**Rotary part stocker with eight stations**

**Who needs it**
- Integrators of lathe cells, who build a robot into each cell. Today an operator feeds the robot several times an hour.
- The stocker holds stacks of round parts and offers them to the robot one at a time.

**Volume and cost**
- 40 a year. Build cost aim: 15,000 dollars.

**Parts and duty**
- 45.4 kg a station, 363 kg in all.
- Parts held by outside diameters of 35 to 165 mm or bores of 70 to 195 mm, up to 215 mm across, in stacks up to 400 mm.
- The top part is always at one height, between 1000 and 1250 mm over the floor, open to a gripper from the rear.
- When a stack runs out, the neighbouring station's top part is ready within 20 s.
- A station changes diameter in 2 minutes, without exchange parts.

**Place**
- It stands in the line of the cell's fence: at most 1300 mm wide, 1550 deep and 2050 high, and 600 kg empty.
- The operator loads from an aisle; nothing may swing into it during loading.
- Controls are serviced from the aisle.
- Coolant drips from parts; air up to 35 °C.
- Supply: 120 V single phase, 700 W, no compressed air.

**Safety**
- Gaps and reach to ISO 13857.
- No access while anything moves; the emergency stop also stops the robot.
- A person may lean on the operator's side with 300 N, at any height.

**Our shop**
- A machinery builder's shop with turning, milling, grinding, sheet work, welding and assembly. Suppliers cover castings, forgings, mouldings, extrusions, heat treatment, coatings and drives.

**Design reasoning**

**What has to move**

Each full station carries 445 N of parts. I put the stations on a radius of 317.5 mm, so neighbours stand 243 mm apart and parts of 215 mm pass each other. The worst imbalance is four neighbouring full stations: 2.61 × 445 N × 0.3175 m = 369 N m of tilt on the turning bearing.

The parts alone have an inertia of 363 × 0.3175² = 37 kg m², about 45 with dial and magazines. A 45° step in 1.54 s on a modified-sine cam peaks at 5.5 × 0.785 / 1.54² = 1.8 rad/s², which takes about 80 N m.

A servo on a ring bearing could do this, but it has to hold position under power, and I need only eight fixed stops. I buy a cam index unit, whose dwell locks the dial without a brake. A 250 W DC motor on a 60:1 worm box turns the cam, and gives 150 N m at the fastest point of a step.

A lift at every station would mean eight drives and power on a turning dial. The cost aim rules that out. One lift stands at the rear, and nothing on the dial is wired.

**Lifting a stack past its own support**

The dial is 19 mm steel and only 260 mm in radius, so the magazines overhang it. A horseshoe yoke can then rise round a magazine and catch the rim of a loose plate under the stack. The magazine base is 10 mm S355. Where it leaves the dial it sees 445 N × 57.5 mm = 25.6 N m over about 155 mm of width between the pins' slots, or 10 MPa. The loose plate is aluminium, 240 mm across; it overlaps the yoke's ledge by 6.5 mm and sits in a 4 mm recess.

With no air, the choice is a ball screw or a chain. The chain costs less and is easier to keep running under coolant. Payload, carriage, yoke and plate pull about 545 N. A 180 W motor with a 60:1 worm box gives 1.0 N m × 60 × 0.55 / 0.0325 m = 1000 N at 96 mm/s, and its spring brake holds the load. A 100:1 box would run at 58 mm/s; down and up over 537 mm plus a step would take 20.2 s, which is too slow.

The payload hangs 237 mm in front of the chain. That is 105 N m on two guide blocks 83 mm apart, or 1.3 kN each, which a size 20 profile rail takes, with blocks commonly rated above 10 kN. The chain also runs 107.5 mm to one side, which adds a side load of about 0.7 kN a block. I accept that to keep the column's face free for the rail.

Two laser sensors look across at 1121 mm, 3 mm over the pin tips. The lift stops when the top part meets the beam.

**Holding any diameter**

Exchangeable nests would need a set for every part. Instead, three 16 mm pins stand in radial slots, and a scroll plate moves them together from a radius of 23.5 to 100.5 mm. They hold 31 to 185 mm outside, or bores of 63 to 217 mm. Bronze rollers run in both slots, because the spiral is steep near the centre and a plain pin would wedge there. One screw in the middle draws a three-armed spider up against the pins' feet and locks them.

The pins are hard-chromed 42CrMo4 and leave 477 mm of straight length above the plate. They are slender: 50 N at a tip bends one by about 3.3 mm (50 × 512³ / (3 × 210,000 × 3217)). The robot has to lift parts straight up.

**Closing it to the aisle**

Hinged leaves would sweep about half a metre of aisle. I use two curved doors on radii of 512 and 542 mm, turning on one pin, so each slides past the other. Rollers on the deck carry them. A folded baffle behind each rear edge leaves a slot of 6 mm, and carries a lock of 1000 N. ISO 13857 asks 10 mm behind such a slot; the dial passes 35 mm inside.

Above the drum stands a frame of 50 × 3 mm square tube, with mesh and the operator's screen. Leaning with 300 N at the top of one post puts up to 300 N × 1.5 m = 450 N m on it, about 56 MPa in the tube. The post's foot is worse: 450 N m over 123 mm is 3.7 kN, and with 46 mm of lever on a 50 × 10 mm section it reaches about 200 MPa, not far below the yield of S235. People lean here, so the feet must be 15 mm thick: 200 × (10/15)² = 89 MPa, with screws 5 mm longer.

At the rear, a vee-shaped recess keeps the gripper's side open. Its flat lies 120.5 mm from the pick point.

**Where the controls go**

The machine is 1172 mm wide, about 1385 deep from an open door's catch tab to the lift motor's cable, and 1854 high. A cabinet 200 mm deep outside a post or behind the lift, or 300 mm high on top, breaks a limit each time. The room under the deck is free, so the controls go into a drawer there that runs out 810 mm to the aisle.

Coolant forbids vents. The closed box has about 1.3 m² of surface and sheds 1.3 × 5 × 10 K = 65 W, against about 60 W of losses. Its lid closes on a gasket over a raised collar.

Four flexible cables follow a folding arm, with a 50 mm radius at its elbow for the 12 mm cable. Fifteen leads end at a sealed box on the rear wall, in plugs coded by duty.

**Making forty a year**

At this volume no casting pattern or press tool pays back. Structure and guards are sawn or laser-cut, folded or rolled where needed, mostly welded, and powder-coated. The deck is 15 mm plate; after welding and stress relief its top is milled and ground to 11.5 mm, so indexer and lift stand on one true face. Ribs stiffen it underneath. A plain 25 mm deck would add about 105 kg and pass 600 kg.

The column's rail seat, foot and pads are machined after welding too. Indexer and column each sit on one round dowel and one diamond pin, which forgives the pitch of the drilled holes. Pins, spacers and the lift shaft are turned. Drives, rail, chain, slides and electrics are bought.

**Putting it together**

The base lies on its deck while the wired drawer goes in and is screwed down from the feet side. Then it is turned over for band, indexer and lift, which is built and tensioned on a bench. The dial follows with its magazines, then frame, rear guard, doors, mesh and operator box. Lift-off plates, plugged leads and the drawer serve later repairs.

**Check against the brief**

- Payload, 45.4 and 363 kg: lift and dial drives met, 1000 N against 545 and 150 N m against about 80. The bearing's 369 N m of tilt is to be confirmed with the supplier.
- Diameters, width across and stack: met, with 31 to 185 mm outside for 35 to 165, bores of 63 to 217 mm for 70 to 195, 243 mm between centres for parts of 215, and 477 mm of pin for stacks of 400.
- Pick height: met, 1121 mm, within 1000 to 1250. The gripper has to come in over the lift's column, which ends at 1233 mm with its jack screw.
- Next part in 20 s: about 13 s at full speed (5.6 + 1.5 + 5.6); creep and signals to be tested.
- Changeover in 2 minutes: to be tested; no parts are exchanged, and one hex key frees and locks the pins.
- Size: met, 1172 × 1385 × 1854 mm against 1300 × 1550 × 2050, which leaves room for a frame of 2000 mm.
- Mass: met by estimate. The budget is 450 kg, and the pieces add up to about 516 kg of the 600 allowed; to be weighed.
- Aisle: met for loading but for the doors' catch tabs, which pass 16 mm in front of the band. The catches must move from the posts to the baffles, so that the tabs can go. The drawer enters it for service.
- Coolant and 35 °C: about 45 °C inside the drawer, to be tested.
- Supply: 120 V and no air, met. The dial drive's limit is 90 V × 6 A = 540 W, plus 60 W at 24 V; losses, and so the 700 W, are to be tested.
- Leaning, 300 N: posts and their feet stay below yield, the feet with little to spare at 10 mm; these, doors and panes are to be tested.
- ISO 13857: met at the 6 mm slots behind the doors; missed at the foot of the left door, where a gap of 41 mm between its skin and the band lets a hand reach under the door's edge. That skin and the right door's leading rib must run down to 6 mm over the deck, the rib clear of the band's lugs. The mesh openings of 24 mm need 120 mm to the robot's path, which is to be checked at each installation. Reach over the top is missed: the frame's 1854 mm count as 1800, which asks 800 mm to a robot moving at 1400 mm, and the gripper works far closer. The frame must rise to 2000 mm, which is enough for movement up to 1400 mm and puts 97 MPa in the thicker feet; the cell's fence must go on above it. Over the pick point the mesh is already too near: about 165 mm from the gripper's middle, which leaves room for only 90 mm of width. Its openings must shrink to 10 mm, which need 25 mm. The vee's slots of 10 mm need 80 mm, and the widest part passes 13 mm behind them; they must be left out, since even slots of 6 mm need 10 mm, which would leave only 3 mm for a jaw beside that part.
- Access and stop: missed at that gap, the mesh, the vee's slots and over the top. On request, the doors unlock only after the drives lose power and 2 s pass; the stop button also goes to the robot. To be tested with the robot.
- Cost: not costed; suppliers' prices and our shop hours have to be added up against the 15,000 dollars before release. One shared lift, the chain, cut and folded steel and bought drives serve it.

Three other weak spots remain. The indexer has no overload clutch, and the motor's current limit doesn't protect it from a jam close to a station; a clutch must go between its flange and the dial. The drum has no partition, so an open door stops the robot; I still have to ask the integrators whether their cells can wait during loading. Without power the doors stay locked until someone uses the key.

The model below still lacks seven changes: door edges, mesh, vee slots, post feet, catches, frame height and clutch. I hold its release for all of them.

design.py (build123d, millimetres) builds the pieces and their assembly, and ends with product, the parts list, where each made piece names the folder of its shop programs. Its other words: bodies: what moves as one, the first standing still; joins: how the copies of a body hold; joints: a tree, each at 0 in the pose drawn; stops: copies that meet at the end of a range; loops: pins that close a linkage; couples: gears, screws, belts and cables; followers: pushed along until they touch; cables: drawn only; order: each copy with the way it comes from, and how far; show: about six seconds of the product at work; slings: cloth or cord fast to two bodies; carries: the load of its use; yearly: how many are made in a year; spec: the ratings, loads, sizes and flows of such a product; drives: what moves each axis; tools: tool points with their payload; unit: two parts of one bought reducer or screw. Part 1 of 5:

FILE: design.py
"""Rotary part stocker with eight stations, for a machine-tending robot.

The origin lies on the floor under the dial's axis. The operator stands at -y, the robot at +y.
A bearing is an angle about the dial's axis, from the front toward the right.
"""

import functools
import math

from build123d import *


X, Y, Z = Vector(1, 0, 0), Vector(0, 1, 0), Vector(0, 0, 1)
SIDES = (-1, 1)
UP = (Align.CENTER, Align.CENTER, Align.MIN)
DOWN = (Align.CENTER, Align.CENTER, Align.MAX)
CUT = Mode.SUBTRACT
CLEAR = {3: 3.4, 4: 4.5, 5: 5.5, 6: 6.6, 8: 9, 10: 11, 12: 13.5}  # ISO 273 medium
PITCH = {3: 0.5, 4: 0.7, 5: 0.8, 6: 1, 8: 1.25, 10: 1.5, 12: 1.75, 24: 3}  # ISO 261 coarse
PLAY = 0.04  # comes off a shaft that slips or runs in a machined bore
PRESS = 0.03  # an undersize reamer leaves this much for a dowel to be driven in
DOWEL_TRAVEL = 2  # a dowel that only clocks a piece stands in a slot this much longer, which points at what centres it
DIAMOND_SHANK, DIAMOND_HEAD, DIAMOND_LAND, DIAMOND_FLANK = (10, 10), (9.9, 12), 2, 30  # diameter and length; indexer and column each stand on one dowel and one diamond pin
EDGE_BREAK = 0.5  # is ground off the cut edges that a hand meets, before they are coated; on thin sheet, a fifth of its thickness
RIVET_NUTS = {5: (7, 9), 6: (9, 11)}  # hole, and length as set; they give the frame's thin walls their threads
WASHERS = {6: (6.4, 12, 1.6), 12: (13, 24, 2.5)}  # ISO 7089


def at(x, y, z, axis=Z):
    """A place whose own z points along axis."""
    return Location(Plane((x, y, z), z_dir=axis))


def polar(radius, bearing):
    return radius * math.sin(math.radians(bearing)), -radius * math.cos(math.radians(bearing))


def facing(radius, bearing, z):
    """A place on the drum: z points outward, y up."""
    return Rot(0, 0, bearing) * Pos(0, -radius, z) * Rot(90, 0, 0)


def within(frame, places):
    return [frame * place for place in places]


def each(frames, places):
    return [frame * place for frame in frames for place in places]


def raised(places, by):
    return [place * Pos(0, 0, by) for place in places]


# ---------------------------------------------------------------- base
BASE_X, BASE_FRONT, BASE_REAR, BASE_Z, WALL_T = 380, -375, 485, 56, 4
DECK_TOP, DECK_T, DECK_R = 367, 11.5, 552.5  # plate of 15, whose top is milled flat and ground after welding
DECK_Z = DECK_TOP - DECK_T
TONGUE_X, TONGUE_Y = 125, 680  # carries the lift
RIB_T, RIB_H, RIB_YS = 10, 25, (-120, 90)
GUSSET_X, GUSSET_L, GUSSET_H = 105, 170, 60
PLATE_T = 15  # foot bars, outriggers and pads
BAR_W, BAR_X, BAR_CORNER = 100, 537, 35
BAR_TOP = BASE_Z + PLATE_T
BAR_YS = (BASE_FRONT + BAR_W / 2, BASE_REAR - BAR_W / 2)
FOOT_X, JACK_D, JACK_L = 507, 24, 90
CUP_D, CUP_H, CUP_FLOOR, JACK_NUT_H = 62, 24, 15, 12
FEET = [(s * FOOT_X, y) for y in BAR_YS for s in SIDES]
BAR_NOTCH = (560, 60)  # the rear bar is narrower where the rear wall stiffens it
SIGHT_HOLE_D, SIGHT_HOLE = 70, Pos(*polar(425, 20), DECK_TOP)
COVER_D, COVER_T, COVER_GASKET_T, COVER_GASKET_GAP = 106, 3, 2, 1.7  # shuts the hole against hands and coolant
COVER = SIGHT_HOLE * Pos(0, 0, COVER_GASKET_GAP)
COVER_SCREWS = [at(*polar(44, 45 + 90 * k), COVER_T) for k in range(4)]
BAND_R, BAND_T, BAND_Z, BAND_TOP, BAND_HALF = 556, 3, 357, 470, 103
BAND_SCREW_Z, BAND_BEARINGS = 410, range(-90, 91, 30)
LUG_W, LUG_T, LUG_H = 30, 10, 55  # the lugs are screwed on once the deck is ground
BAND_SCREWS = [facing(BAND_R, b, BAND_SCREW_Z) for b in BAND_BEARINGS]
BAND_LUGS = [Rot(0, 0, b) * Pos(0, LUG_T / 2 + 0.25 + BAND_T - BAND_R, DECK_TOP) for b in BAND_BEARINGS]
LUG_SCREWS = [at(s * 9.5, 0.5, LUG_H) for s in SIDES]
REAR_INSIDE = BASE_REAR - WALL_T
BASE_EARTH = Location(Plane((-335, BASE_REAR, 215), x_dir=X, z_dir=Y))

# ---------------------------------------------------------------- terminal box on the outside of the rear wall, and the leads' way to it
TERMINAL_XS, TERMINAL_ZS, TERMINAL_FACE, TERMINAL_EAR, TERMINAL_EAR_T = (-240, 320), (140, 290), BASE_REAR + 90, 24, 5
TERMINAL_SCREWS = [at(x + s * TERMINAL_EAR / 2, BASE_REAR + TERMINAL_EAR_T, z, Y) for s, x in zip(SIDES, TERMINAL_XS) for z in (160, 270)]
INLET = Location(Plane((100, TERMINAL_FACE, 182), x_dir=X, z_dir=Y))
INLET_D, INLET_PITCH, INLET_DEPTH, INLET_ROOM = 44, 62, 36, 60
INLET_SCREWS = [Pos(s * INLET_PITCH / 2, 0, 3) for s in SIDES]
EARTH_GLAND = at(TERMINAL_XS[0], BASE_REAR + 20, BASE_EARTH.position.Z, -X)
SOCKET_Z, SOCKET_THREAD, PLUG_AXIS, PLUG_PIN = 235, (5, 14), 25, (0.8, 4)  # a pin's diameter and length
# No plug fits the socket of another duty. M8 to IEC 61076-2-104 and M12 to IEC 61076-2-101; all threads have a pitch of 1.
CONNECTORS = {  # thread, poles, angle of the coding key, and each lead's place along the box
    "Large plug": (23, 6, 0, {"lift motor": -92}),
    "Index plug": (17, 4, 0, {"index motor": 150}),
    "Operator plug": (27, 26, 0, {"operator box": 250}),
    "Small plug": (12, 4, 0, {"left station": -216, "home": -141, "left laser": 25, "right laser": 50, "right station": 216}),
    "Lock plug": (12, 8, 0, {"left door": -191, "right door": 285}),
    "Dwell plug": (12, 5, 144, {"dwell": -166}),
    "Ethernet plug": (12, 4, 90, {"Ethernet": 185}),
    "Down plug": (8, 3, 0, {"lift down": -50}),
    "Slow plug": (8, 5, 144, {"lift slow": -25}),
    "Up plug": (8, 4, 0, {"lift up": 0}),
}
PLUG_TAILS = {8: 24, 12: 30, 17: 36, 23: 42, 27: 46}
PLUGS = {name: {lead: Location(Plane((x, TERMINAL_FACE, SOCKET_Z), x_dir=X if lead == "lift motor" else -X, z_dir=Y)) for lead, x in xs.items()} for name, (*_, xs) in CONNECTORS.items()}
LEAD_CLAMP, LEAD_LANES, LEAD_Z = (96, 16, 16), (-24, -8, 8, 24), DECK_TOP + 8
LEAD_CLAMPS = [Pos(s * 162, 490, DECK_TOP) for s in SIDES]
LEAD_CLAMP_SCREWS = [at(s * 40, 0, LEAD_CLAMP[2]) for s in SIDES]

# ---------------------------------------------------------------- frame
HEIGHT, FRAME_X, FRAME_Y, TUBE, TUBE_WALL, TUBE_R = 1854, 586, 144, 50, 3, 5
POST_IN, POST_X = FRAME_X - TUBE, FRAME_X - TUBE / 2
FRAME_MID, FRAME_BACK = FRAME_Y + TUBE / 2, FRAME_Y + TUBE
RAIL_Z = 1330
OPENING_Z, OPENING_TOP = RAIL_Z + TUBE, HEIGHT - TUBE
POST_FOOT_T = 10
POST_Z = DECK_Z + POST_FOOT_T
POST_FOOT = [(POST_IN, 240), (POST_IN, 140), (556, 98), (FRAME_X, 98), (FRAME_X, 240)]
POST_BOLTS = [(569, 117), (POST_X, 220)]
OUTRIGGER_Y = (60, 245)
POST_SCREWS = [at(s * x, y, POST_Z) for s in SIDES for x, y in POST_BOLTS]
POST_CABLE_ZS, POST_CABLES, POST_BUSH_D = (405, 1450), ((9, 5), (6, -6)), 25  # control and Ethernet cable: diameter, and place to the rear of the middle
POST_BUSH = Location(Plane((POST_IN, FRAME_MID, POST_CABLE_ZS[0]), x_dir=Y, z_dir=-X))
RAIL_VENT = at(-294, FRAME_Y, RAIL_Z + TUBE / 2, -Y)
MESH_RIGHT, MESH_BORDER, MESH_Y, MESH_T, MESH_LIP, MESH_GAP = 103, 31, FRAME_Y + 2, 2, 26, 2  # shims fill the gap at its screws
WIRE_D, WIRE_PITCH, WIRES_UP, WIRES_ACROSS = 3, 27, 21, 13
MESH_CENTRE = ((MESH_RIGHT - POST_IN + MESH_GAP) / 2, (OPENING_Z + OPENING_TOP) / 2)
MESH_W, MESH_H = MESH_RIGHT + POST_IN - MESH_GAP, OPENING_TOP - OPENING_Z - 2 * MESH_GAP
MESH = Pos(MESH_CENTRE[0], MESH_Y, MESH_CENTRE[1]) * Rot(-90, 0, 0)
MESH_SCREWS = [at(x, s * (MESH_H / 2 - MESH_T), 19, Y * -s) for s in SIDES for x in (-250, 0, 250)]

# ---------------------------------------------------------------- operator box: x right, y down, z to the rear, from the door's face
BOX_W, BOX_H, BOX_DEPTH, BOX_T, BOX_DOOR = 420, 414, 153, 1.5, 20
BOX = Pos(316, FRAME_BACK - BOX_DEPTH, 1595) * Rot(-90, 0, 0)
STRAP_W, STRAP_T, STRAP_XS, STRAP_Y = 40, 6, (-125, 165), (-252, 236)
BOX_SCREWS = [at(x, s * 170, BOX_DEPTH - BOX_T, -Z) for x in STRAP_XS for s in SIDES]
STRAP_SCREWS = [at(x, y, BOX_DEPTH + STRAP_T) for x in STRAP_XS for y in (-234, 228)]
SCREEN_W, SCREEN_H, SCREEN_BEZEL, SCREEN_CUT = 296, 226, 8, (264, 194)
GLASS_W, GLASS_H, GLASS_RIM = 200, 148, 3
SCREEN = Pos(0, -64, 0) * Rot(180, 0, 0)
SCREEN_SCREWS = [at(sx * 140, sy * 105, -BOX_T, -Z) for sx in SIDES for sy in SIDES]
BUTTON_HOLE = 22.5  # IEC 60947-5-1 panel hole
STOP_BUTTON, RESET_BUTTON = (Pos(x, 153, 0) * Rot(180, 0, 0) for x in (43, 128))
LATCH_HOLE, LATCH_FLATS, LATCH_CAM_T, BOX_LATCH_DEPTH, DRAWER_LATCH_DEPTH = 19.5, 16.5, 4, 25, 21
BOX_LATCH = Pos(180, 0, 0) * Rot(180, 0, 0) * Rot(0, 0, 90)
LIP_W, LIP_L, LIP_T, LIP_LEG, LIP_PLAY = 15, 24, 2, 20, 0.5
HINGE_D, HINGE_L, HINGE_X, HINGE_YS = 8, 20, -BOX_W / 2 - 4.5, (-142, 134)
CLIP_D, CLIP_T, CLIP_Z = 3.2, 0.6, HINGE_L + 0.3  # DIN 6799; a clip on each pin keeps the door from lifting off
HINGES = [Pos(HINGE_X, y, BOX_DOOR + 0.5) * Rot(90, 0, 0) for y in HINGE_YS]
BOX_PLUG, PLUG_D = at(-BOX_W / 2, 59, 59, -X), 22
BOX_BUSH = BOX.inverse() * Location(Plane((BOX.position.X + BOX_W / 2 - BOX_T, FRAME_MID, POST_CABLE_ZS[1]), x_dir=Y, z_dir=-X))
BOX_TERMINALS = at(40, 100, BOX_DEPTH - BOX_T, -Z)
BOX_TERMINAL_SCREWS = [at(s * 35, 0, -BOX_T, -Z) for s in SIDES]
BOX_EARTH = Location(Plane((-80, BOX_TERMINALS.position.Y, BOX_DEPTH - BOX_T), x_dir=X, z_dir=-Z))

# ---------------------------------------------------------------- rear guard
GUARD_TOP, VEE_Z, VEE_T, VEE_FLAT, VEE_ANGLE, VEE_WING, VEE_LEG = 1354, 1160, 3, 123, 45, 290, 42
SLOT_L, SLOT_W, SLOT_STEP, SLOT_ROWS = 55, 10, 66, [1310 - 27 * k for k in range(4)]
SIDE_T, SIDE_ROOT, SIDE_ANGLE, SIDE_L = 2, 549, 47, 283
FOOT_FLANGE, GUARD_HOLE, GUARD_WASHER = 30, 12, (6.6, 22, 2)  # the wide holes take up 3 either way
GUARD_ROOF = [(126, FRAME_BACK + 1), (SIDE_ROOT, FRAME_BACK + 1), (354, 406), (330, 406), (126, 201)]
VEE_SCREWS = [at(x, FRAME_BACK + VEE_T, RAIL_Z + 12, Y) for x in (-90, 0, 90)]
SIDE_SCREW_X, SIDE_SCREW_ZS = 568, (450, 730, 1010, 1290)
SIDE_SCREWS = [at(s * SIDE_SCREW_X, FRAME_BACK + SIDE_T, z, Y) for s in SIDES for z in SIDE_SCREW_ZS]
VEE_FOOT_AT, SIDE_FOOT_AT = (332, 373), (410, 317)
GUARD_FOOT_SCREWS = [at(s * x, y, DECK_TOP + t) for s in SIDES for (x, y), t in ((VEE_FOOT_AT, VEE_T), (SIDE_FOOT_AT, SIDE_T))]
ARM_T, ARM_TIP, ARM_LAND, ARM_LEG, ARM_HOLE = 8, 22, 20, 110, 14  # carries the doors' pivot
ARM_WINDOW = [(0, 30), (90, 160), (-90, 160)]
INNER_ROOF_T, INNER_ROOF_X, UPSTAND_OFFSET, UPSTAND_TOP = 1.5, 528, 31, 1244  # closes the drum behind the doors' roofs

# ---------------------------------------------------------------- doors
DOOR_T, DOOR_Z = 2, 435
INNER_R, INNER_TOP, OUTER_R, OUTER_TOP = 512, 1246, 542, 1280
DOOR_BEARING = 100  # of both trailing edges
DOOR_RIB_T, DOOR_RIB_W, DOOR_RIB_H = 6, 21, 27
EDGE, OUTER_EDGE = 16, 32  # from the axis to a rib's inner face
TAB_END, TAB_CATCH, SWITCH_REACH, SWITCH_Z = 572, 561, 520, 540
CATCH_D, CATCH_SKEW = 16, DOOR_BEARING - 90  # its magnet swivels to lie flat on the post
CATCH_L = (FRAME_Y - TAB_CATCH * math.sin(math.radians(CATCH_SKEW))) / math.cos(math.radians(CATCH_SKEW)) - EDGE - DOOR_RIB_T
WINDOW_W, WINDOW_H, WINDOW_CORNER, WINDOW_Z = 296, 510, 90, 940
STRIP_W, STRIP_PROUD, STRIP_GRIP, PANE_T = 20, 4, 0.5, 3
INNER_PULL, INNER_SPREAD, OUTER_PULL, OUTER_SPREAD = -52, 27.5, 50, 27
INNER_WINDOWS = [Rot(0, 0, INNER_PULL + s * INNER_SPREAD) for s in SIDES]
OUTER_WINDOWS = [Rot(0, 0, OUTER_PULL + s * OUTER_SPREAD) for s in SIDES]
PULL_W, PULL_H, PULL_Z, PULL_CUT = 50, 127, 1134, (42, 116)
PULLS = [facing(INNER_R, INNER_PULL, PULL_Z), facing(OUTER_R, OUTER_PULL, PULL_Z)]
PIVOT_D, PIVOT_FOOT_D, HUB_D, HUB_L, BUSH_OD, BUSH_L, BUSH_FLANGE = 12, 24, 30, 30, 16, 20, 2
PIVOT_PLAY, SHIM_T, ARM_WASHER_T = 0.08, 2, 2.5  # the shims set the pin's height, and the arm's wide hole lets it be centred
PIVOT_Z = VEE_Z + SHIM_T
HUB_ZS = [top - DOOR_T - HUB_L for top in (INNER_TOP, OUTER_TOP)]
PIVOT_TOP = OUTER_TOP + 0.5
ROLLER_D, ROLLER_W, ROLLER_LUG = 22, 7, (24, 8, 105)
ROLLER_Z = DECK_TOP + ROLLER_D / 2
ROLLERS = [facing(r - DOOR_T - ROLLER_LUG[1] - 0.15, b, ROLLER_Z) * Rot(0, 180, 0) for r, b in ((INNER_R, -92), (INNER_R, -8), (OUTER_R, 6), (OUTER_R, 92))]
DOOR_SWING = DOOR_BEARING + math.degrees(math.asin(EDGE / (OUTER_R - DOOR_RIB_W)) - math.asin((OUTER_EDGE + DOOR_RIB_T) / (OUTER_R - DOOR_RIB_W)))


def rib_place(bearing, offset, side):
    """A door rib's face toward the larger bearing: x runs outward, y is the height, and z points through the rib, toward the smaller bearing."""
    return Rot(0, 0, bearing) * Pos(side * offset, 0, 0) * Location(Plane((0, 0, 0), x_dir=-Y, z_dir=-X)) * Pos(0, 0, -DOOR_RIB_T * (side > 0))


TRAILING = [rib_place(s * DOOR_BEARING, EDGE, s) for s in SIDES]
LEADING = [rib_place(0, EDGE, 1), rib_place(0, OUTER_EDGE, -1)]
RIB_BACKS = [TRAILING[0] * Pos(0, 0, DOOR_RIB_T), TRAILING[1]]
RIB_TURNS = [Rot(0, 0, 0), Rot(0, 180, 0)]
CATCH_ZS = [top - DOOR_T - DOOR_RIB_H / 2 for top in (INNER_TOP, OUTER_TOP)]
CATCHES = [back * Pos(TAB_CATCH, z, 0) * turn for back, turn, z in zip(RIB_BACKS, (Rot(0, 0, 0), Rot(180, 0, 0)), CATCH_ZS)]
ACTUATORS = [back * Pos(SWITCH_REACH, SWITCH_Z, 0) * turn for back, turn in zip(RIB_BACKS, RIB_TURNS)]
TONGUE_FOOT, TONGUE_W, TONGUE_T, TONGUE_L = (46, 2), 14, 3, 32  # the foot's length and thickness
TONGUE_SCREWS = [Pos(0, s * 15, TONGUE_FOOT[1]) for s in SIDES]

# ---------------------------------------------------------------- baffles: each closes the slot between a post and a shut door, and carries that door's lock
BAFFLE_T, BAFFLE_GAP, BAFFLE_WING = 3, 6, 60  # ISO 13857 asks 10 to the hazard behind a slot of 6; the dial passes 35 inside the wing
BAFFLE_ZS, BAFFLE_REAR, BAFFLE_NOTCH = (DECK_TOP + 2, VEE_Z - 2), FRAME_MID + 14, (FRAME_Y + 6, 440)  # the notch clears the post's cable bush
BAFFLE_SCREW_ZS, BAFFLE_TRAVEL = (470, 610, 860, 1110), 6  # its slots set the gap
BAFFLE_SCREWS = [at(s * (POST_IN - BAFFLE_T), FRAME_MID, z, X * -s) for s in SIDES for z in BAFFLE_SCREW_ZS]
DOOR_SWITCHES = raised(ACTUATORS, BAFFLE_GAP + BAFFLE_T)  # behind the baffles, with the tongue's slot at their origin
SWITCH_W, SWITCH_T, SWITCH_YS, SWITCH_SLOT, BAFFLE_WINDOW = 35, 40, (-112, 18), (22, 7, 26), (24, 10)
SWITCH_SCREWS = [at(0, y, -BAFFLE_T, -Z) for y in (-57, -97)]

# ---------------------------------------------------------------- index drive, from the deck under the dial's axis
INDEXER = Pos(0, 0, DECK_TOP)
INDEXER_H, CASE_X, CASE_Y, CASE_TOP, CASE_FOOT = 220, 125, (-165, 125), 200, 18
CASE_CEILING, OUTPUT_BEARING_W = CASE_TOP - 22, 16
CAM_Y, CAM_Z, CAM_D, FOLLOWER_D = -95, 82, 110, 26
INDEX_PAD_X = CASE_X + PLATE_T
INDEXER_YS = (CASE_Y[0] - 15, CASE_Y[1] + 15)
INDEXER_SCREWS = [at(s * 100, y, CASE_FOOT) for s in SIDES for y in INDEXER_YS]
INDEXER_DOWELS = [at(0, y, 14) for y in INDEXER_YS]
PILOT_D, FLANGE_D, FLANGE_CIRCLE = 80, 200, 150
CAM_SHAFT = Location(Plane((0, CAM_Y, CAM_Z), x_dir=Y, z_dir=X))
SWITCH_CAM_T, SWITCH_CAM_R, SWITCH_LOBE_R, SWITCH_CAM_BORE = 10, 26, 36, 20
SWITCH_CAM = CAM_SHAFT * Pos(0, 0, -CASE_X - 30)
# Worm gearmotors of size 50: z along the hollow shaft from the mounting face, the motor along x.
GEAR_W, GEAR_CENTRES, GEAR_BORE, GEAR_BOLTS, GEAR_RATIO, MOTOR_FACE = 92, 50, 25, 70, 60, 80
SPIGOT_D, SPIGOT_L, SPIGOT_SEAT = 70, 2.5, 3
KEY_W, KEY_H, KEY_SEAT = 8, 7, 4  # DIN 6885 for a shaft of 25
WORM = Location(Plane((0, GEAR_CENTRES, GEAR_W / 2), x_dir=Y, z_dir=X))
BOLT_SQUARE = [(sx * GEAR_BOLTS / 2, sy * GEAR_BOLTS / 2) for sx in SIDES for sy in SIDES]
GEAR_SCREWS = [at(x, y, GEAR_W - 5) for x, y in BOLT_SQUARE]
INDEX_GEAR = INDEXER * CAM_SHAFT * Pos(0, 0, INDEX_PAD_X)
BRACKET_T, BRACKET_W, BRACKET_REACH, BRACKET_HOLES, BRACKET_TRAVEL = 3, 30, 25, (24, 41), 10
BRACKET_SCREWS = [at(x, 0, BRACKET_T) for x in BRACKET_HOLES]
DWELL_BRACKET = Location(Plane((-CASE_X, CAM_Y + SWITCH_LOBE_R + 14, CAM_Z), x_dir=Y, z_dir=-X))
HOME_Y, FLAG_REACH = 40, 22  # a flag is a cap screw's head, which passes 2 from its sensor
HOME_BRACKET = Location(Plane((-CASE_X, HOME_Y, INDEXER_H - FLAG_REACH), x_dir=-Z, z_dir=-X))
HOME_FLAG = at(-CASE_X - BRACKET_REACH, HOME_Y, 0, -Z)  # under the dial; it stands over its sensor when the first station is at the lift

# ---------------------------------------------------------------- dial and magazines; a station's x points outward, z = 0 is the dial's top
STATIONS, STATION_R, DIAL_R, DIAL_T = 8, 317.5, 260, 19.05
DIAL_Z = DECK_TOP + INDEXER_H
DIAL_TOP = DIAL_Z + DIAL_T
DIAL_SCREWS = [at(*polar(FLANGE_CIRCLE / 2, 30 + 60 * k), DIAL_T) for k in range(6)]
DIAL_DOWEL = at(*polar(FLANGE_CIRCLE / 2, 0), 14)
DIAL_SLOT = Pos(*polar(FLANGE_CIRCLE / 2, 0), DIAL_T) * Rot(0, 0, 90)
STATION_TURNS = [Rot(0, 0, 90 - 360 / STATIONS * k) * Pos(STATION_R, 0, 0) for k in range(STATIONS)]  # the first stands at the lift
STATION = within(Pos(0, 0, DIAL_TOP), STATION_TURNS)
CHUCK_R, CHUCK_T, SCROLL_T, LIFTER_R, LIFTER_T = 111, 10, 6, 120, 12  # the base is faced and ground from plate of 12
SCROLL_TOP = CHUCK_T + SCROLL_T
PIN_D, PIN_L, PIN_MIN, PIN_MAX = 16, 512, 23.5, 100.5  # the pins hold 31 to 185 outside, and bores of 63 to 217
PIN_ANGLES, SCROLL_SWING, PIN_SLOT = (0, 120, 240), 47.5, PIN_D + 0.5
PIN_MID, SCROLL_RISE = (PIN_MIN + PIN_MAX) / 2, (PIN_MAX - PIN_MIN) / (2 * SCROLL_SWING)  # mm a degree
GUIDE_ROLLER, SCROLL_ROLLER, PIN_BORE = (22, 9), (20, 6), PIN_D + 0.06  # diameter and length; each pin rolls in both its slots, and so doesn't wedge where the spiral is steep
GUIDE_W, SPIRAL_W = GUIDE_ROLLER[0] + 0.1, SCROLL_ROLLER[0] + 0.1
CARRIER_D, CARRIER_T, SPIDER_T, SPIDER_HUB_D = 36, 8, 12, 76  # the spider clamps the three carriers up against the base
SPIDER_DOWEL = at(*polar(30, 150), CHUCK_T - 1)  # keeps the spider's arms under the guide slots
SHOULDER_D, SHOULDER_L, CLAMP_HEAD, CLAMP_THREAD = 10, 20, (16, 7), (8, 13)  # ISO 7379; the clamp screw is the scroll's pivot, and is tightened to 6 N m
POINTER_W, POINTER_R = 32, 130
NOTCH_AT, NOTCH_LUG_D, NOTCH_W = -CHUCK_R - 9.5, 32, 19
COUNTERBORE_D, COUNTERBORE = 14, 8.2
CHUCK_SCREWS = [at(-90, s * 26, COUNTERBORE - DIAL_T, -Z) for s in SIDES]
CHUCK_DOWELS = [at(-70, s * 40, 8) for s in SIDES]  # the first centres the base in a hole, the second clocks it in a slot
CHUCK_SLOT = Pos(CHUCK_DOWELS[1].position.X, CHUCK_DOWELS[1].position.Y, CHUCK_T) * Rot(0, 0, 90)
TOOLING_HOLES, SCROLL_TOOLING_HOLES = [polar(70, b) for b in (30, 150)], [polar(80, 175 + a) for a in PIN_ANGLES]  # for the screws that hold them on the mill
SCALE_R, SCALE_T, SCALE_HALF, SCALE_CORNER, SCALE_SCREW_AT = (97, 119), 3, 62, 4, (108, 56)
SCALE_POCKET, SINKS = SCALE_T + 0.2, {3: 7, 10: 23}  # scale and screw heads lie under the faces round them; countersinks for ISO 10642
SCALE_SCREWS = [at(*polar(SCALE_SCREW_AT[0], 90 + s * SCALE_SCREW_AT[1]), SCALE_T) for s in SIDES]
SCALE_FIRST, SCALE_STEP, SCALE_TICKS, TICK_INSET = 31.75, 3.175, 49, 0.5  # outside diameters, in eighths of an inch
PINS = [station * Rot(0, 0, a) * Pos(PIN_MID, 0, 0) for station in STATION for a in PIN_ANGLES]
LIFTERS = [station * Pos(0, 0, SCROLL_TOP) for station in STATION]
SCALES = [lifter * Pos(0, 0, LIFTER_T - SCALE_POCKET) for lifter in LIFTERS]
LIFTER_TOP = DIAL_TOP + SCROLL_TOP + LIFTER_T
STAND_W, STAND_Y, EYE_D, EYE_TRAVEL = 40, 430, 18, 6
EYE_Z, EYE_ASIDE = round(LIFTER_TOP) + 3 - DECK_TOP, 8  # the beam runs 3 over the plate, and between the pins at every setting
STANDS = [Pos(s * (polar(STATION_R, 45)[0] - EYE_ASIDE), STAND_Y, DECK_TOP) for s in SIDES]
STAND_SCREWS = [at(s * 11, 28, BRACKET_T) for s in SIDES]

# ---------------------------------------------------------------- lift, from the deck under the column's middle
COLUMN_Y, COLUMN, COLUMN_WALL, COLUMN_R, COLUMN_TOP, CAP_T = 587, 100, 6, 12, 848, 10
LIFT = Pos(0, COLUMN_Y, DECK_TOP)
FACE = COLUMN / 2
# An end sensor switches OVERTRAVEL before its buffer. At "down" the yoke is then 11 under the spiders; at "up" the plate's top is 1 under the lasers' beam, which runs 3 over the pins.
STROKE, OVERTRAVEL, BEAM_Z = 549, 6, round(DIAL_TOP + PIN_L) + 3
FACING = 1  # is milled off foot, pads and the yoke's opening after welding
PAD_T = PLATE_T - FACING
COLUMN_SCREWS = [at(s * 72, y, -DECK_T, -Z) for s in SIDES for y in (-52, 64)]
COLUMN_DOWELS = [at(s * 30, 67, 12) for s in SIDES]
COLUMN_WAY, COLUMN_WAY_D, COLUMN_BUSH_D = at(0, 28, -DECK_T, -Z), 30, 16
SHAFT_Z, SHAFT_HOLE, PAD, PAD_BORE = 83, 30, 96, 40
PAD_X = FACE + PAD_T
LIFT_SHAFT = Location(Plane((0, 0, SHAFT_Z), x_dir=Z, z_dir=-X))
LIFT_GEAR = LIFT * LIFT_SHAFT * Pos(0, 0, PAD_X)
CHAIN_PITCH, TEETH, CHAIN_SPAN, CHAIN_ROLLER, CHAIN_X = 12.7, 16, 54, 7.9, 107.5  # ANSI 40; the span is in pitches
CHAIN_PIN, CHAIN_WIDTHS, CHAIN_PLATE = 4, (8, 11.3, 14.3, 16.5), (12, 1.5)  # between and over the inner plates, over the outer plates, over the pins
SPROCKET_R = CHAIN_PITCH / 2 / math.sin(math.pi / TEETH)
IDLER_Z = SHAFT_Z + CHAIN_SPAN * CHAIN_PITCH
SHAFT_ENDS = (-130, PAD_X + GEAR_W)
KEYS = [(-115, 22), (PAD_X + GEAR_W / 2, 56)]  # middle and length along the shaft
BEARING_UNIT = Location(Plane((PAD_X, 0, SHAFT_Z), x_dir=Z, z_dir=X))
SPROCKET, IDLER = (Location(Plane((CHAIN_X, 0, z), x_dir=Z, z_dir=X)) for z in (SHAFT_Z, IDLER_Z))
IDLER_W, IDLER_BORE, SLEEVE_D = 13, 12.2, 24
TENSIONER = Location(Plane((FACE, 0, IDLER_Z), x_dir=Y, z_dir=X))
TENSIONER_W, TENSIONER_Y, TENSIONER_TRAVEL = 72, (-64, 62), 10
TENSIONER_SCREWS = [at(s * x, y, PLATE_T) for s in SIDES for x, y in ((13, -48), (24, 46))]  # between the strands and above the idler, where a driver reaches them
JACK_SCREW = at(FACE + PLATE_T / 2, 0, COLUMN_TOP + CAP_T)
SEAT_W, SEAT_BAR_T, SEAT_T = 32, 10, 7  # the rail's seat and the shoulder beside it are milled in a welded bar
RAIL_W, RAIL_H, RAIL_FROM, RAIL_L, RAIL_STEP, RAIL_Y = 20, 17.5, 22, 720, 60, -FACE - SEAT_T  # profile rail of size 20
RAIL_SCREWS = [at(0, RAIL_Y - 9, RAIL_FROM + RAIL_STEP * (k + 0.5), -Y) for k in range(RAIL_L // RAIL_STEP)]
BLOCK_H, BLOCK_W, BLOCK_L, BLOCK_HOLES, BLOCK_ZS = 30, 63, 77.5, (53, 40), (65, 148)
BUFFER_D, BUFFER_L = 20, 25  # the drive's whole force and swing squeeze it by about 9
CARRIAGE_T, CARRIAGE_X, CARRIAGE_Z, YOKE_Z, YOKE_T = 11.5, 126, BUFFER_L, 182, 20
CARRIAGE_BACK = RAIL_Y - BLOCK_H
CARRIAGE_FRONT = CARRIAGE_BACK - CARRIAGE_T
BLOCK_SPOTS = [(sx * BLOCK_HOLES[0] / 2, sz * BLOCK_HOLES[1] / 2) for sx in SIDES for sz in SIDES]
CARRIAGE_SCREWS = [at(x, CARRIAGE_FRONT, z + dz, -Y) for z in BLOCK_ZS for x, dz in BLOCK_SPOTS]
YOKE = Pos(0, STATION_R - COLUMN_Y, YOKE_Z)
YOKE_X, YOKE_TIP, YOKE_LEDGE_R, YOKE_THROAT_R, YOKE_THROAT = 150, -26, CHUCK_R + 2.5, 136, 57
YOKE_NEST_R, YOKE_NEST, YOKE_LEAD_IN = LIFTER_R + 1, 4, 1.5  # the plate sits in this recess
YOKE_TOOLING_HOLES = [(s * 135, 60) for s in SIDES]  # for the screws that hold it on the mill
YOKE_GUSSET_X, YOKE_GUSSET_T, YOKE_GUSSET = 88, 10, (60, 62)
LINK = Pos(CHAIN_X, -SPROCKET_R, SHAFT_Z + 6.5 * CHAIN_PITCH)  # attachment link WK-2, which closes the chain in its front strand
LINK_L, LINK_TAB_Y, LINK_TAB_X, LINK_HOLES = 24, -8, 17.8, (25.4, 9.5)
LINK_SCREWS = [at(sx * LINK_HOLES[0] / 2, LINK_TAB_Y + CHAIN_PLATE[1], sz * LINK_HOLES[1] / 2, Y) for sx in SIDES for sz in SIDES]
ANCHOR_W, ANCHOR_Z, ANCHOR_BACK = 36, (YOKE_Z - 36, YOKE_Z), LINK_TAB_Y - SPROCKET_R
ANCHOR_SCREWS = [at(CHAIN_X, CARRIAGE_FRONT, z, -Y) for z in (155, 173)]
FLAG_X, FLAG_Z = -FACE - BRACKET_REACH, YOKE_Z - 12
FLAG_ZS = (FLAG_Z, FLAG_Z + STROKE - 40, FLAG_Z + STROKE)  # down, slow and up; an end sensor is set in line with the flag while the carriage touches that buffer
FLAG = at(FLAG_X, CARRIAGE_BACK, FLAG_Z, Y)
LIMIT_BRACKETS = [Location(Plane((-FACE, CARRIAGE_BACK + SEAT_T + FLAG_REACH, z), x_dir=Y, z_dir=-X)) for z in FLAG_ZS]
HEAD_Z, HEAD_T, HEAD_X, HEAD_Y, HEAD_H = YOKE_Z + YOKE_T + STROKE + BUFFER_L, 6, 58, -114, 55
HEAD_SCREWS = [at(s * 25, -FACE - HEAD_T, HEAD_Z + 24, -Y) for s in SIDES]
LIFT_BUFFERS = [at(0, CARRIAGE_FRONT + 1, 0), at(0, CARRIAGE_FRONT + 1, HEAD_Z, -Z)]
LASER_SIZE, LASER_DROP = (26, 24, 30), DECK_TOP + HEAD_Z - BEAM_Z
LASERS = [Pos(s * 38, -72, HEAD_Z) * Rot(0, 0, s * -11) for s in SIDES]  # behind the yoke's way; both aim at the stack's middle
LASER_SCREWS = [at(s * 8, -5, HEAD_T) for s in SIDES]
COLUMN_BUSHES = [at(0, -FACE, HEAD_Z - LASER_DROP, -Y), at(-FACE, -14, FLAG_Z + 36, -X), *[at(-FACE, 8, z, -X) for z in FLAG_ZS[1:]]]
CHAIN_GUARD_T, CHAIN_GUARD_X, CHAIN_GUARD_Z, CHAIN_SLOT = 1.5, 138, (PAD_T + 1, COLUMN_TOP - 1), 9  # the anchor's neck runs in the slot
CHAIN_GUARD_SCREWS = [at(32, s * (FACE + CHAIN_GUARD_T), z, Y * s) for s in (1, -1) for z in (230, 470, 710)]

# ---------------------------------------------------------------- drawer, from the middle of the box's lower front edge
DRAWER_Z, DRAWER_X, DRAWER_L, DRAWER_H, DRAWER_T = 118, 323, 620, 204, 1.5
DRAWER_Y = BASE_FRONT - 1  # its front stays clear of the base
DRAWER = Pos(0, DRAWER_Y, DRAWER_Z)
FRONT_T, FRONT_TOP = 3, 352
HANDLE_X, HANDLE_Z, HANDLE_L, HANDLE_D, HANDLE_PITCH, HANDLE_REACH = 294, 86, 198, 12, 128, 38
HANDLE_SCREWS = [at(s * HANDLE_X, DRAWER_T, HANDLE_Z + sz * HANDLE_PITCH / 2, Y) for s in SIDES for sz in SIDES]


def on_front(x, z):
    return Pos(x, -FRONT_T, z) * Rot(90, 0, 0)


ISOLATOR, ROBOT_SOCKET, DRAWER_LATCH = on_front(196, 133), on_front(-188, 128), on_front(0, -20)
SOCKET_CUT = (44, 34)
SOCKET_SCREWS = [at(sx * 32, sy * 16, -FRONT_T - DRAWER_T, -Z) for sx in SIDES for sy in SIDES]
FRONT_DRAINS = [on_front(s * 287, -53) for s in SIDES]
KEEPER, KEEPER_PLAY, KEEPER_HOLE = (40, 12, 16), 1, 6.6  # it is set in its wide holes
KEEPER_Y = DRAWER_Y - FRONT_T + DRAWER_LATCH_DEPTH - KEEPER_PLAY - KEEPER[1] / 2
KEEPER_SCREWS = [at(s * 12, KEEPER_Y, BASE_Z, -Z) for s in SIDES]
LID_Z, LID_SKIRT, LID_EDGES = DRAWER_H - DRAWER_T, 20, (9 - DRAWER_X, DRAWER_X - 4, 4, DRAWER_L - 4)  # its folded skirt stiffens it and sheds drips outside the collar
GASKET_T, GASKET_GAP, GASKET_W, GASKET_INSET = 8, 5, 12, 10  # in the lid; the collar's edge presses into its middle
COLLAR_T, COLLAR_H, COLLAR_R, COLLAR_SEAM = 2, 15, 10, 0.5
COLLAR_EDGES = [edge - s * GASKET_INSET for edge, s in zip(LID_EDGES, 2 * SIDES)]
LEDGE_T, LEDGE_OPENING, LEDGE_TOP = 2, (-296, 268, 75, 598), LID_Z - GASKET_GAP - COLLAR_H  # level with the walls' rim, so that it drains
LID_POST_D, LID_POST_L = 7.1, LID_Z - LEDGE_TOP + LEDGE_T  # a clinched standoff under each lid screw sets the gasket's squeeze
LID_HINGE_D, LID_HINGE_L, LID_HINGE_PIN, LID_HINGE_OFFSET, LID_HINGE_Z = 8, 25, 4.5, 4.5, 10  # its axis beside the skirt, and above the ledge
LID_HINGES = [Location(Plane((LID_EDGES[0] - LID_HINGE_OFFSET, y, LEDGE_TOP + LID_HINGE_Z), x_dir=X, z_dir=Y)) for y in (60, DRAWER_L - 60)]
LID_CLIP_Z = LID_HINGE_L + 0.3  # a clip on each pin keeps the open lid from sliding off
DRAWER_EARTHS = [Location(Plane(spot, x_dir=lead, z_dir=out)) for spot, lead, out in  # on box, front and lid
                 (((90, 86, DRAWER_T), X, Z), ((110, 0, 110), Z, Y), ((-250, 540, LID_Z), X, -Z))]
LID_SCREWS = [at(x, y, DRAWER_H) for x, y in ((282, 500), (298, 500), (282, 135), (298, 135), (238, 55))]
LID_SWING, STAY_X, STAY_Y, STAY_D = 105, -120, 590, 3  # a lanyard holds the open lid past upright
STAY_STUDS = [at(STAY_X, STAY_Y, DRAWER_T), Pos(STAY_X, STAY_Y, LID_Z) * Rot(180, 0, 0)]
WIRE_CLIP, WIRE_CLIP_EYE = Location(Plane((DRAWER_T - DRAWER_X, 550, 140), x_dir=Y, z_dir=X)), 6  # holds the lid's earth wire behind its slack loop
WALL_HOLE_D = 7
WALL_HOLES = [at(-DRAWER_X, y, z, -X) for y, z in ((480, 158), (480, 84), (374, 118), (222, 122))]
SLIDE_T, SLIDE_H, SLIDE_L, SLIDE_Z, SLIDE_TRAVEL = 19, 76, 810, 22, 405  # right out, the lid is 10 clear of the band's screw
SLIDES = [Pos(s * DRAWER_X, 3, SLIDE_Z) * Rot(0, 90 - 90 * s, 0) for s in SIDES]
INNER_SLIDE_SCREWS = [at(-DRAWER_T, y, 0, -X) for y in (60, 310, 560)]
RUNNER_T, RUNNER_FOOT, RUNNER_TOP, RUNNER_L = 4, 36, 180, REAR_INSIDE - DRAWER_Y - 3  # the rear wall stops them over their screws
OUTER_SLIDE_SCREWS = [at(SLIDE_T + RUNNER_T, RUNNER_L / 2 + y, s * 20, X) for y in (-370, 0, 370) for s in SIDES]
RUNNER_TRAVEL = 3  # the middle pair of screws places the slide; the end pairs stand in slots
RUNNERS = [Pos(s * (DRAWER_X + SLIDE_T), REAR_INSIDE - RUNNER_L / 2, BAR_TOP) * Rot(0, 0, 90 - 90 * s) for s in SIDES]
RUNNER_SCREWS = [at(-22, s * 375, -PLATE_T, -Z) for s in SIDES]
PANEL_X, PANEL_Y, PANEL_Z, PANEL_T = (-280, 250), (100, 580), 10, 1.5  # panel and all on it
PANEL_TOP = PANEL_Z + PANEL_T
PANEL_SCREWS = [at(x, y, PANEL_TOP) for x in (-260, 230) for y in (110, 560)]
DIN_W, DIN_H, DIN_L, DIN_YS = 35, 7.5, 480, (200, 450)  # EN 60715 top-hat rail
DIN_RAILS = [Pos(-15, y, PANEL_TOP) for y in DIN_YS]
DIN_SCREWS = [at(x, 0, 1) for x in (-225, 0, 225)]
CLINCH_NUTS = {4: (5.4, 7.9, 2), 6: (8.7, 11, 4)}  # hole, body and its height
# On the rails: rail, middle, width, length, height.
DEVICES = {"Breaker": (0, 190, 36, 84, 70), "Contactor 1": (0, 140, 45, 78, 86), "Contactor 2": (0, 88, 45, 78, 86), "Stop relay": (0, 30, 45, 100, 110), "Guard relay": (0, -22, 45, 100, 110),
           "Power supply": (0, -80, 40, 90, 100), "Input and output module": (0, -180, 106, 90, 60),
           "DC drive": (1, -190, 96, 110, 66), "Inverter": (1, -80, 72, 128, 116), "Brake relay": (1, -24, 18, 80, 70), "Lock timer": (1, 0, 18, 80, 70), "Terminal strip": (1, 110, 180, 60, 48)}
TERMINAL_PITCH = 9

# ---------------------------------------------------------------- folding cable arm, from the middle of the room behind the shut drawer
FOLD_ROOM = (REAR_INSIDE - DRAWER_Y - DRAWER_L) / 2
FOLD = Pos(0, REAR_INSIDE - FOLD_ROOM, 229)
FOLD_ROOT, FOLD_ELBOW, FOLD_LANE, FOLD_W, FOLD_HALF, FOLD_T = 216, -284, 50, 24, 48, 2  # the cables round its elbow on the lane's radius, 4 diameters of the thickest
FOLD_CLIPS, FOLD_FOOT_X, FOLD_FOOT = (116, -34, -184), 205, (30, 8)
FOLD_SCREWS = [at(FOLD_FOOT_X, FOLD_ROOM, s * 25, Y) for s in SIDES]
TRAILS = [(254, -33), (286, -11), (254, 11), (286, 33)]  # glands of the mains, motor, signal and Ethernet cables
GLAND_HOLE, FLEXING = 20.5, 3.6  # the least radius of a cable that flexes, in diameters
WALL_GLANDS = [FOLD * at(x, FOLD_ROOM, z, -Y) for x, z in TRAILS]
DRAWER_GLANDS = [FOLD * at(x, -FOLD_ROOM, z, Y) for x, z in TRAILS]
WALL_FOLD_SCREWS = raised(within(FOLD, FOLD_SCREWS), WALL_T)
DRAWER_FOLD_SCREWS = raised(within(FOLD * Rot(180, 0, 0), FOLD_SCREWS), DRAWER_T)


# ================================================================ features
def block(x0, x1, y0, y1, z0, z1, mode=Mode.ADD):
    with Locations((x0, y0, z0)):
        Box(x1 - x0, y1 - y0, z1 - z0, align=Align.MIN, mode=mode)


def rod(d, z0, z1, place=Location(), mode=Mode.ADD):
    with Locations(place * Pos(0, 0, z0)):
        Cylinder(d / 2, z1 - z0, align=UP, mode=mode)


def holes(places, d, depth, start=0):
    """Holes along -z of each place, from start under it."""
    with Locations(*[place * Pos(0, 0, -start) for place in places]):
        Cylinder(d / 2, depth, align=DOWN, mode=CUT)


def tapped(places, d, depth, start=0):
    """Blind threads, drilled three pitches deeper."""
    holes(places, d, depth, start)
    holes(places, round(d - PITCH[d] + 0.01, 1), depth + 3 * PITCH[d], start)


def countersunk(places, d, bore, depth):
    """Through holes for countersunk screws of size d."""
    for place in places:
        turned([(0, 0), (SINKS[d] / 2, 0), (bore / 2, (bore - SINKS[d]) / 2), (bore / 2, -depth), (0, -depth)], place, CUT)


def pad(outline, z0, z1, corner=0, place=Location(), mode=Mode.ADD):
    """A polygon, extruded; corner rounds all its corners."""
    with BuildSketch(Plane(place * Pos(0, 0, z0))) as sketch:
        Polygon(*outline, align=None)
        if corner:
            fillet(sketch.vertices(), corner)
    extrude(sketch.sketch, z1 - z0, dir=Plane(place).z_dir, mode=mode)


def rectangle(x0, x1, y0, y1):
    return [(x0, y0), (x1, y0), (x1, y1), (x0, y1)]


def centred(width, height):
    return rectangle(-width / 2, width / 2, -height / 2, height / 2)


def hexagon(flats):
    return [polar(flats / math.sqrt(3), 30 + 60 * k) for k in range(6)]


def turned(profile, place=Location(), mode=Mode.ADD):
    """A profile of (radius, z), revolved about the z of place."""
    with BuildSketch(Plane(place * Rot(90, 0, 0))) as sketch:
        Polygon(*profile, align=None)
    revolve(sketch.sketch, Axis(place.position, Plane(place).z_dir), mode=mode)


def slots(places, length, width, depth):
    """Slots along x of each place, cut along its -z."""
    with BuildSketch(*[Plane(place) for place in places]) as sketch:
        SlotOverall(length, width)
    extrude(sketch.sketch.faces(), -depth, mode=CUT)


def ring_sector(inner, outer, first, last):
    """Part of a ring about the origin, between two bearings."""
    with BuildSketch() as sketch:
        with BuildLine():
            for radius in (inner, outer):
                ThreePointArc(*[polar(radius, bearing) for bearing in (first, (first + last) / 2, last)])
            for bearing in (first, last):
                Line(polar(inner, bearing), polar(outer, bearing))
        make_face()
    return sketch.sketch


def bend_radius(t):
    return t if t < 3 else t + 1

def flange(start, end, out, toward, leg, t, angle=90):
    """Folds a sheet's edge. start and end lie on its inner face, where the bend begins; the sheet runs out to there and turns toward.
    Gives the flange's inner face as a place: x runs down the leg, y along the bend, z away from the metal."""
    start, end, r, a = Vector(start), Vector(end), bend_radius(t), math.radians(angle)
    plane = Plane(start, x_dir=out, z_dir=out.cross(toward))
    way = Vector(math.cos(a), math.sin(a))
    with BuildSketch(plane) as sketch:
        with BuildLine():
            inner, outer = (CenterArc((0, r), radius, -90, angle) for radius in (r, r + t))
            Line(inner @ 0, outer @ 0)
            Polyline(inner @ 1, inner @ 1 + way * leg, outer @ 1 + way * leg, outer @ 1)
        make_face()
    extrude(sketch.sketch, (end - start).length, dir=(end - start).normalized())
    root = start + out * (r * math.sin(a)) + toward * (r - r * math.cos(a))
    return Location(Plane(root, x_dir=out * way.X + toward * way.Y, z_dir=toward * way.X - out * way.Y))


def tray(x0, x1, y0, y1, z, height, t):
    """A sheet whose outer face lies at z, with four sides folded up (or down, for a negative height)."""
    way, inset = math.copysign(1, height), bend_radius(t) + t
    corners = rectangle(x0 + inset, x1 - inset, y0 + inset, y1 - inset)
    pad(corners, *sorted((z, z + way * t)))
    for k, out in enumerate((-Y, X, Y, -X)):
        flange((*corners[k], z + way * t), (*corners[(k + 1) % 4], z + way * t), out, Z * way, abs(height) - inset, t)


def square_tube(size, wall, corner, z0, z1, place=Location()):
    pad(centred(size, size), z0, z1, corner, place)
    pad(centred(size - 2 * wall, size - 2 * wall), z0, z1, corner - wall, place, CUT)


def ring(bore, outside, width):
    """A bearing, seal or washer that stands on z = 0."""
    with BuildPart() as part:
        turned(rectangle(bore / 2, outside / 2, 0, width))
    return part.part


def mirrored(shape):
    with BuildPart() as part:
        add(shape)
        mirror(about=Plane.YZ, mode=Mode.REPLACE)
    return part.part


# ================================================================ base
def make_deck():
    with BuildPart() as part:
        with BuildSketch(Plane.XY.offset(DECK_Z)) as outline:
            Circle(DECK_R)
            Polygon(*rectangle(-BASE_X, BASE_X, 0, BASE_REAR), align=None)
            Polygon(*rectangle(-TONGUE_X, TONGUE_X, 0, TONGUE_Y), align=None)
            fillet(outline.vertices().group_by(Axis.Y)[-1], 25)
        extrude(amount=DECK_T)
        holes([SIGHT_HOLE], SIGHT_HOLE_D, DECK_T)
        holes(within(COVER, COVER_SCREWS), 5, DECK_T, COVER_T + COVER_GASKET_GAP)
        holes([LIFT * COLUMN_WAY], COLUMN_WAY_D, DECK_T)
        holes(each(BAND_LUGS, LUG_SCREWS) + each(LEAD_CLAMPS, LEAD_CLAMP_SCREWS), 5, LUG_H + DECK_T)
        holes(within(INDEXER, INDEXER_SCREWS), 10, 50)
        holes(within(INDEXER, INDEXER_DOWELS) + within(LIFT, COLUMN_DOWELS), 10 - PRESS, 50)
        holes(within(LIFT, COLUMN_SCREWS), CLEAR[10], DECK_T)
        holes([LIFT * LIFT_BUFFERS[0]], 6, DECK_T)
        holes(GUARD_FOOT_SCREWS + each(STANDS, STAND_SCREWS), 6, 20)
    return part.part


def cover_disc(t, bore=0):
    with BuildPart() as part:
        turned(rectangle(bore / 2, COVER_D / 2, 0, t))
        holes(COVER_SCREWS, CLEAR[5], COVER_T)
    return part.part


def make_deck_cover():
    return cover_disc(COVER_T)


def make_base_side():
    """Stands over both foot bars."""
    front, rear = BASE_FRONT + BAR_W, BASE_REAR - BAR_W
    with BuildPart() as part:
        pad([(BASE_FRONT, BAR_TOP), (front, BAR_TOP), (front, BASE_Z), (rear, BASE_Z), (rear, BAR_TOP), (BASE_REAR, BAR_TOP), (BASE_REAR, DECK_Z), (BASE_FRONT, DECK_Z)],
            -WALL_T / 2, WALL_T / 2, place=Location(Plane.YZ))
    return part.part


def make_base_rear():
    with BuildPart() as part:
        block(WALL_T - BASE_X, BASE_X - WALL_T, REAR_INSIDE, BASE_REAR, BAR_TOP, DECK_Z)
        holes(TERMINAL_SCREWS, 6, WALL_T, TERMINAL_EAR_T)
        holes(WALL_GLANDS, GLAND_HOLE, WALL_T)
        holes(WALL_FOLD_SCREWS, CLEAR[5], WALL_T)
    return part.part


def foot_bar(y, front):
    with BuildPart() as part:
        pad(centred(2 * BAR_X, BAR_W), 0, PLATE_T, BAR_CORNER)
        holes([at(s * FOOT_X, 0, PLATE_T) for s in SIDES], JACK_D, PLATE_T)
        screws = [runner * screw for runner in RUNNERS for screw in RUNNER_SCREWS]
        holes([Pos(0, -y, -BASE_Z) * screw for screw in screws if abs(screw.position.Y - y) < BAR_W / 2], CLEAR[6], PLATE_T)
        if front:
            holes(within(Pos(0, -y, -BASE_Z), KEEPER_SCREWS), KEEPER_HOLE, PLATE_T)
        else:
            pad(centred(BAR_NOTCH[0], 2 * BAR_NOTCH[1]), 0, PLATE_T, BAR_CORNER, Pos(0, -BAR_W / 2, 0), CUT)
    return part.part


def make_front_foot_bar():
    return foot_bar(BAR_YS[0], True)


def make_rear_foot_bar():
    return foot_bar(BAR_YS[1], False)


def make_deck_rib():
    with BuildPart() as part:
        Box(2 * (BASE_X - WALL_T), RIB_T, RIB_H, align=DOWN)
    return part.part


def make_deck_gusset():
    with BuildPart() as part:
        pad([(0, 0), (0, -GUSSET_H), (12, -GUSSET_H), (GUSSET_L, -12), (GUSSET_L, 0)], -WALL_T / 2, WALL_T / 2, place=Location(Plane.YZ))
    return part.part


def make_outrigger():
    with BuildPart() as part:
        with BuildSketch(Plane.XY.offset(-PLATE_T / 2)) as outline:
            Polygon(*rectangle(BASE_X, FRAME_X, *OUTRIGGER_Y), align=None)
            fillet(outline.vertices().group_by(Axis.X)[-1], 10)
        extrude(amount=PLATE_T)
        holes([at(x, y, PLATE_T / 2) for x, y in POST_BOLTS], 10, PLATE_T)
    return part.part


def make_band_lug():
    with BuildPart() as part:
        Box(LUG_W, LUG_T, LUG_H, align=UP)
        holes([at(0, -LUG_T / 2, BAND_SCREW_Z - DECK_TOP, -Y)], 8, LUG_T)
        holes(LUG_SCREWS, CLEAR[5], LUG_H)
    return part.part


def make_rim_band():
    with BuildPart() as part:
        with BuildSketch(Plane.XY.offset(BAND_Z)):
            add(ring_sector(BAND_R - BAND_T, BAND_R, -BAND_HALF, BAND_HALF))
        extrude(amount=BAND_TOP - BAND_Z)
        holes(BAND_SCREWS, CLEAR[8], BAND_T + 2, -1)
    return part.part


SOCKET_R = JACK_D / 2 + 0.25
CUP_PROFILE = [(CUP_D / 2 - 1, 0), (CUP_D / 2, 1), (CUP_D / 2, CUP_H - 4), (CUP_D / 2 - 4, CUP_H)]


def make_floor_cup():
    with BuildPart() as part:
        turned([(0, 0), *CUP_PROFILE, (SOCKET_R, CUP_H), (SOCKET_R, CUP_FLOOR), (0, CUP_FLOOR)])
    return part.part


# ================================================================ frame
ALONG_X = Location(Plane.YZ)
ACROSS = Rot(90, 0, 0)  # a sketch in x and z, extruded toward -y


def mitre(side):
    """Cuts a corner of the frame at 45 degrees: side 1 takes off the top rail's share, -1 the post's."""
    corner = [(FRAME_X + 1, HEIGHT + 1), (POST_IN - 1, OPENING_TOP - 1)]
    return [*corner, (POST_IN - 1, HEIGHT + 1) if side > 0 else (FRAME_X + 1, OPENING_TOP - 1)]


def post(side):
    with BuildPart() as part:
        square_tube(TUBE, TUBE_WALL, TUBE_R, POST_Z, HEIGHT, Pos(side * POST_X, FRAME_MID, 0))
        pad([(side * x, z) for x, z in mitre(1)], -FRAME_BACK - 1, 1 - FRAME_Y, place=ACROSS, mode=CUT)
        holes([screw for screw in SIDE_SCREWS if screw.position.X * side > 0], RIVET_NUTS[6][0], TUBE_WALL, SIDE_T)
        holes([screw for screw in BAFFLE_SCREWS if screw.position.X * side > 0], RIVET_NUTS[6][0], TUBE_WALL, BAFFLE_T)
        if side > 0:
            holes([at(POST_IN, FRAME_MID, z, -X) for z in POST_CABLE_ZS], POST_BUSH_D, TUBE_WALL)
    return part.part


def make_left_post():
    return post(-1)


def make_right_post():
    return post(1)
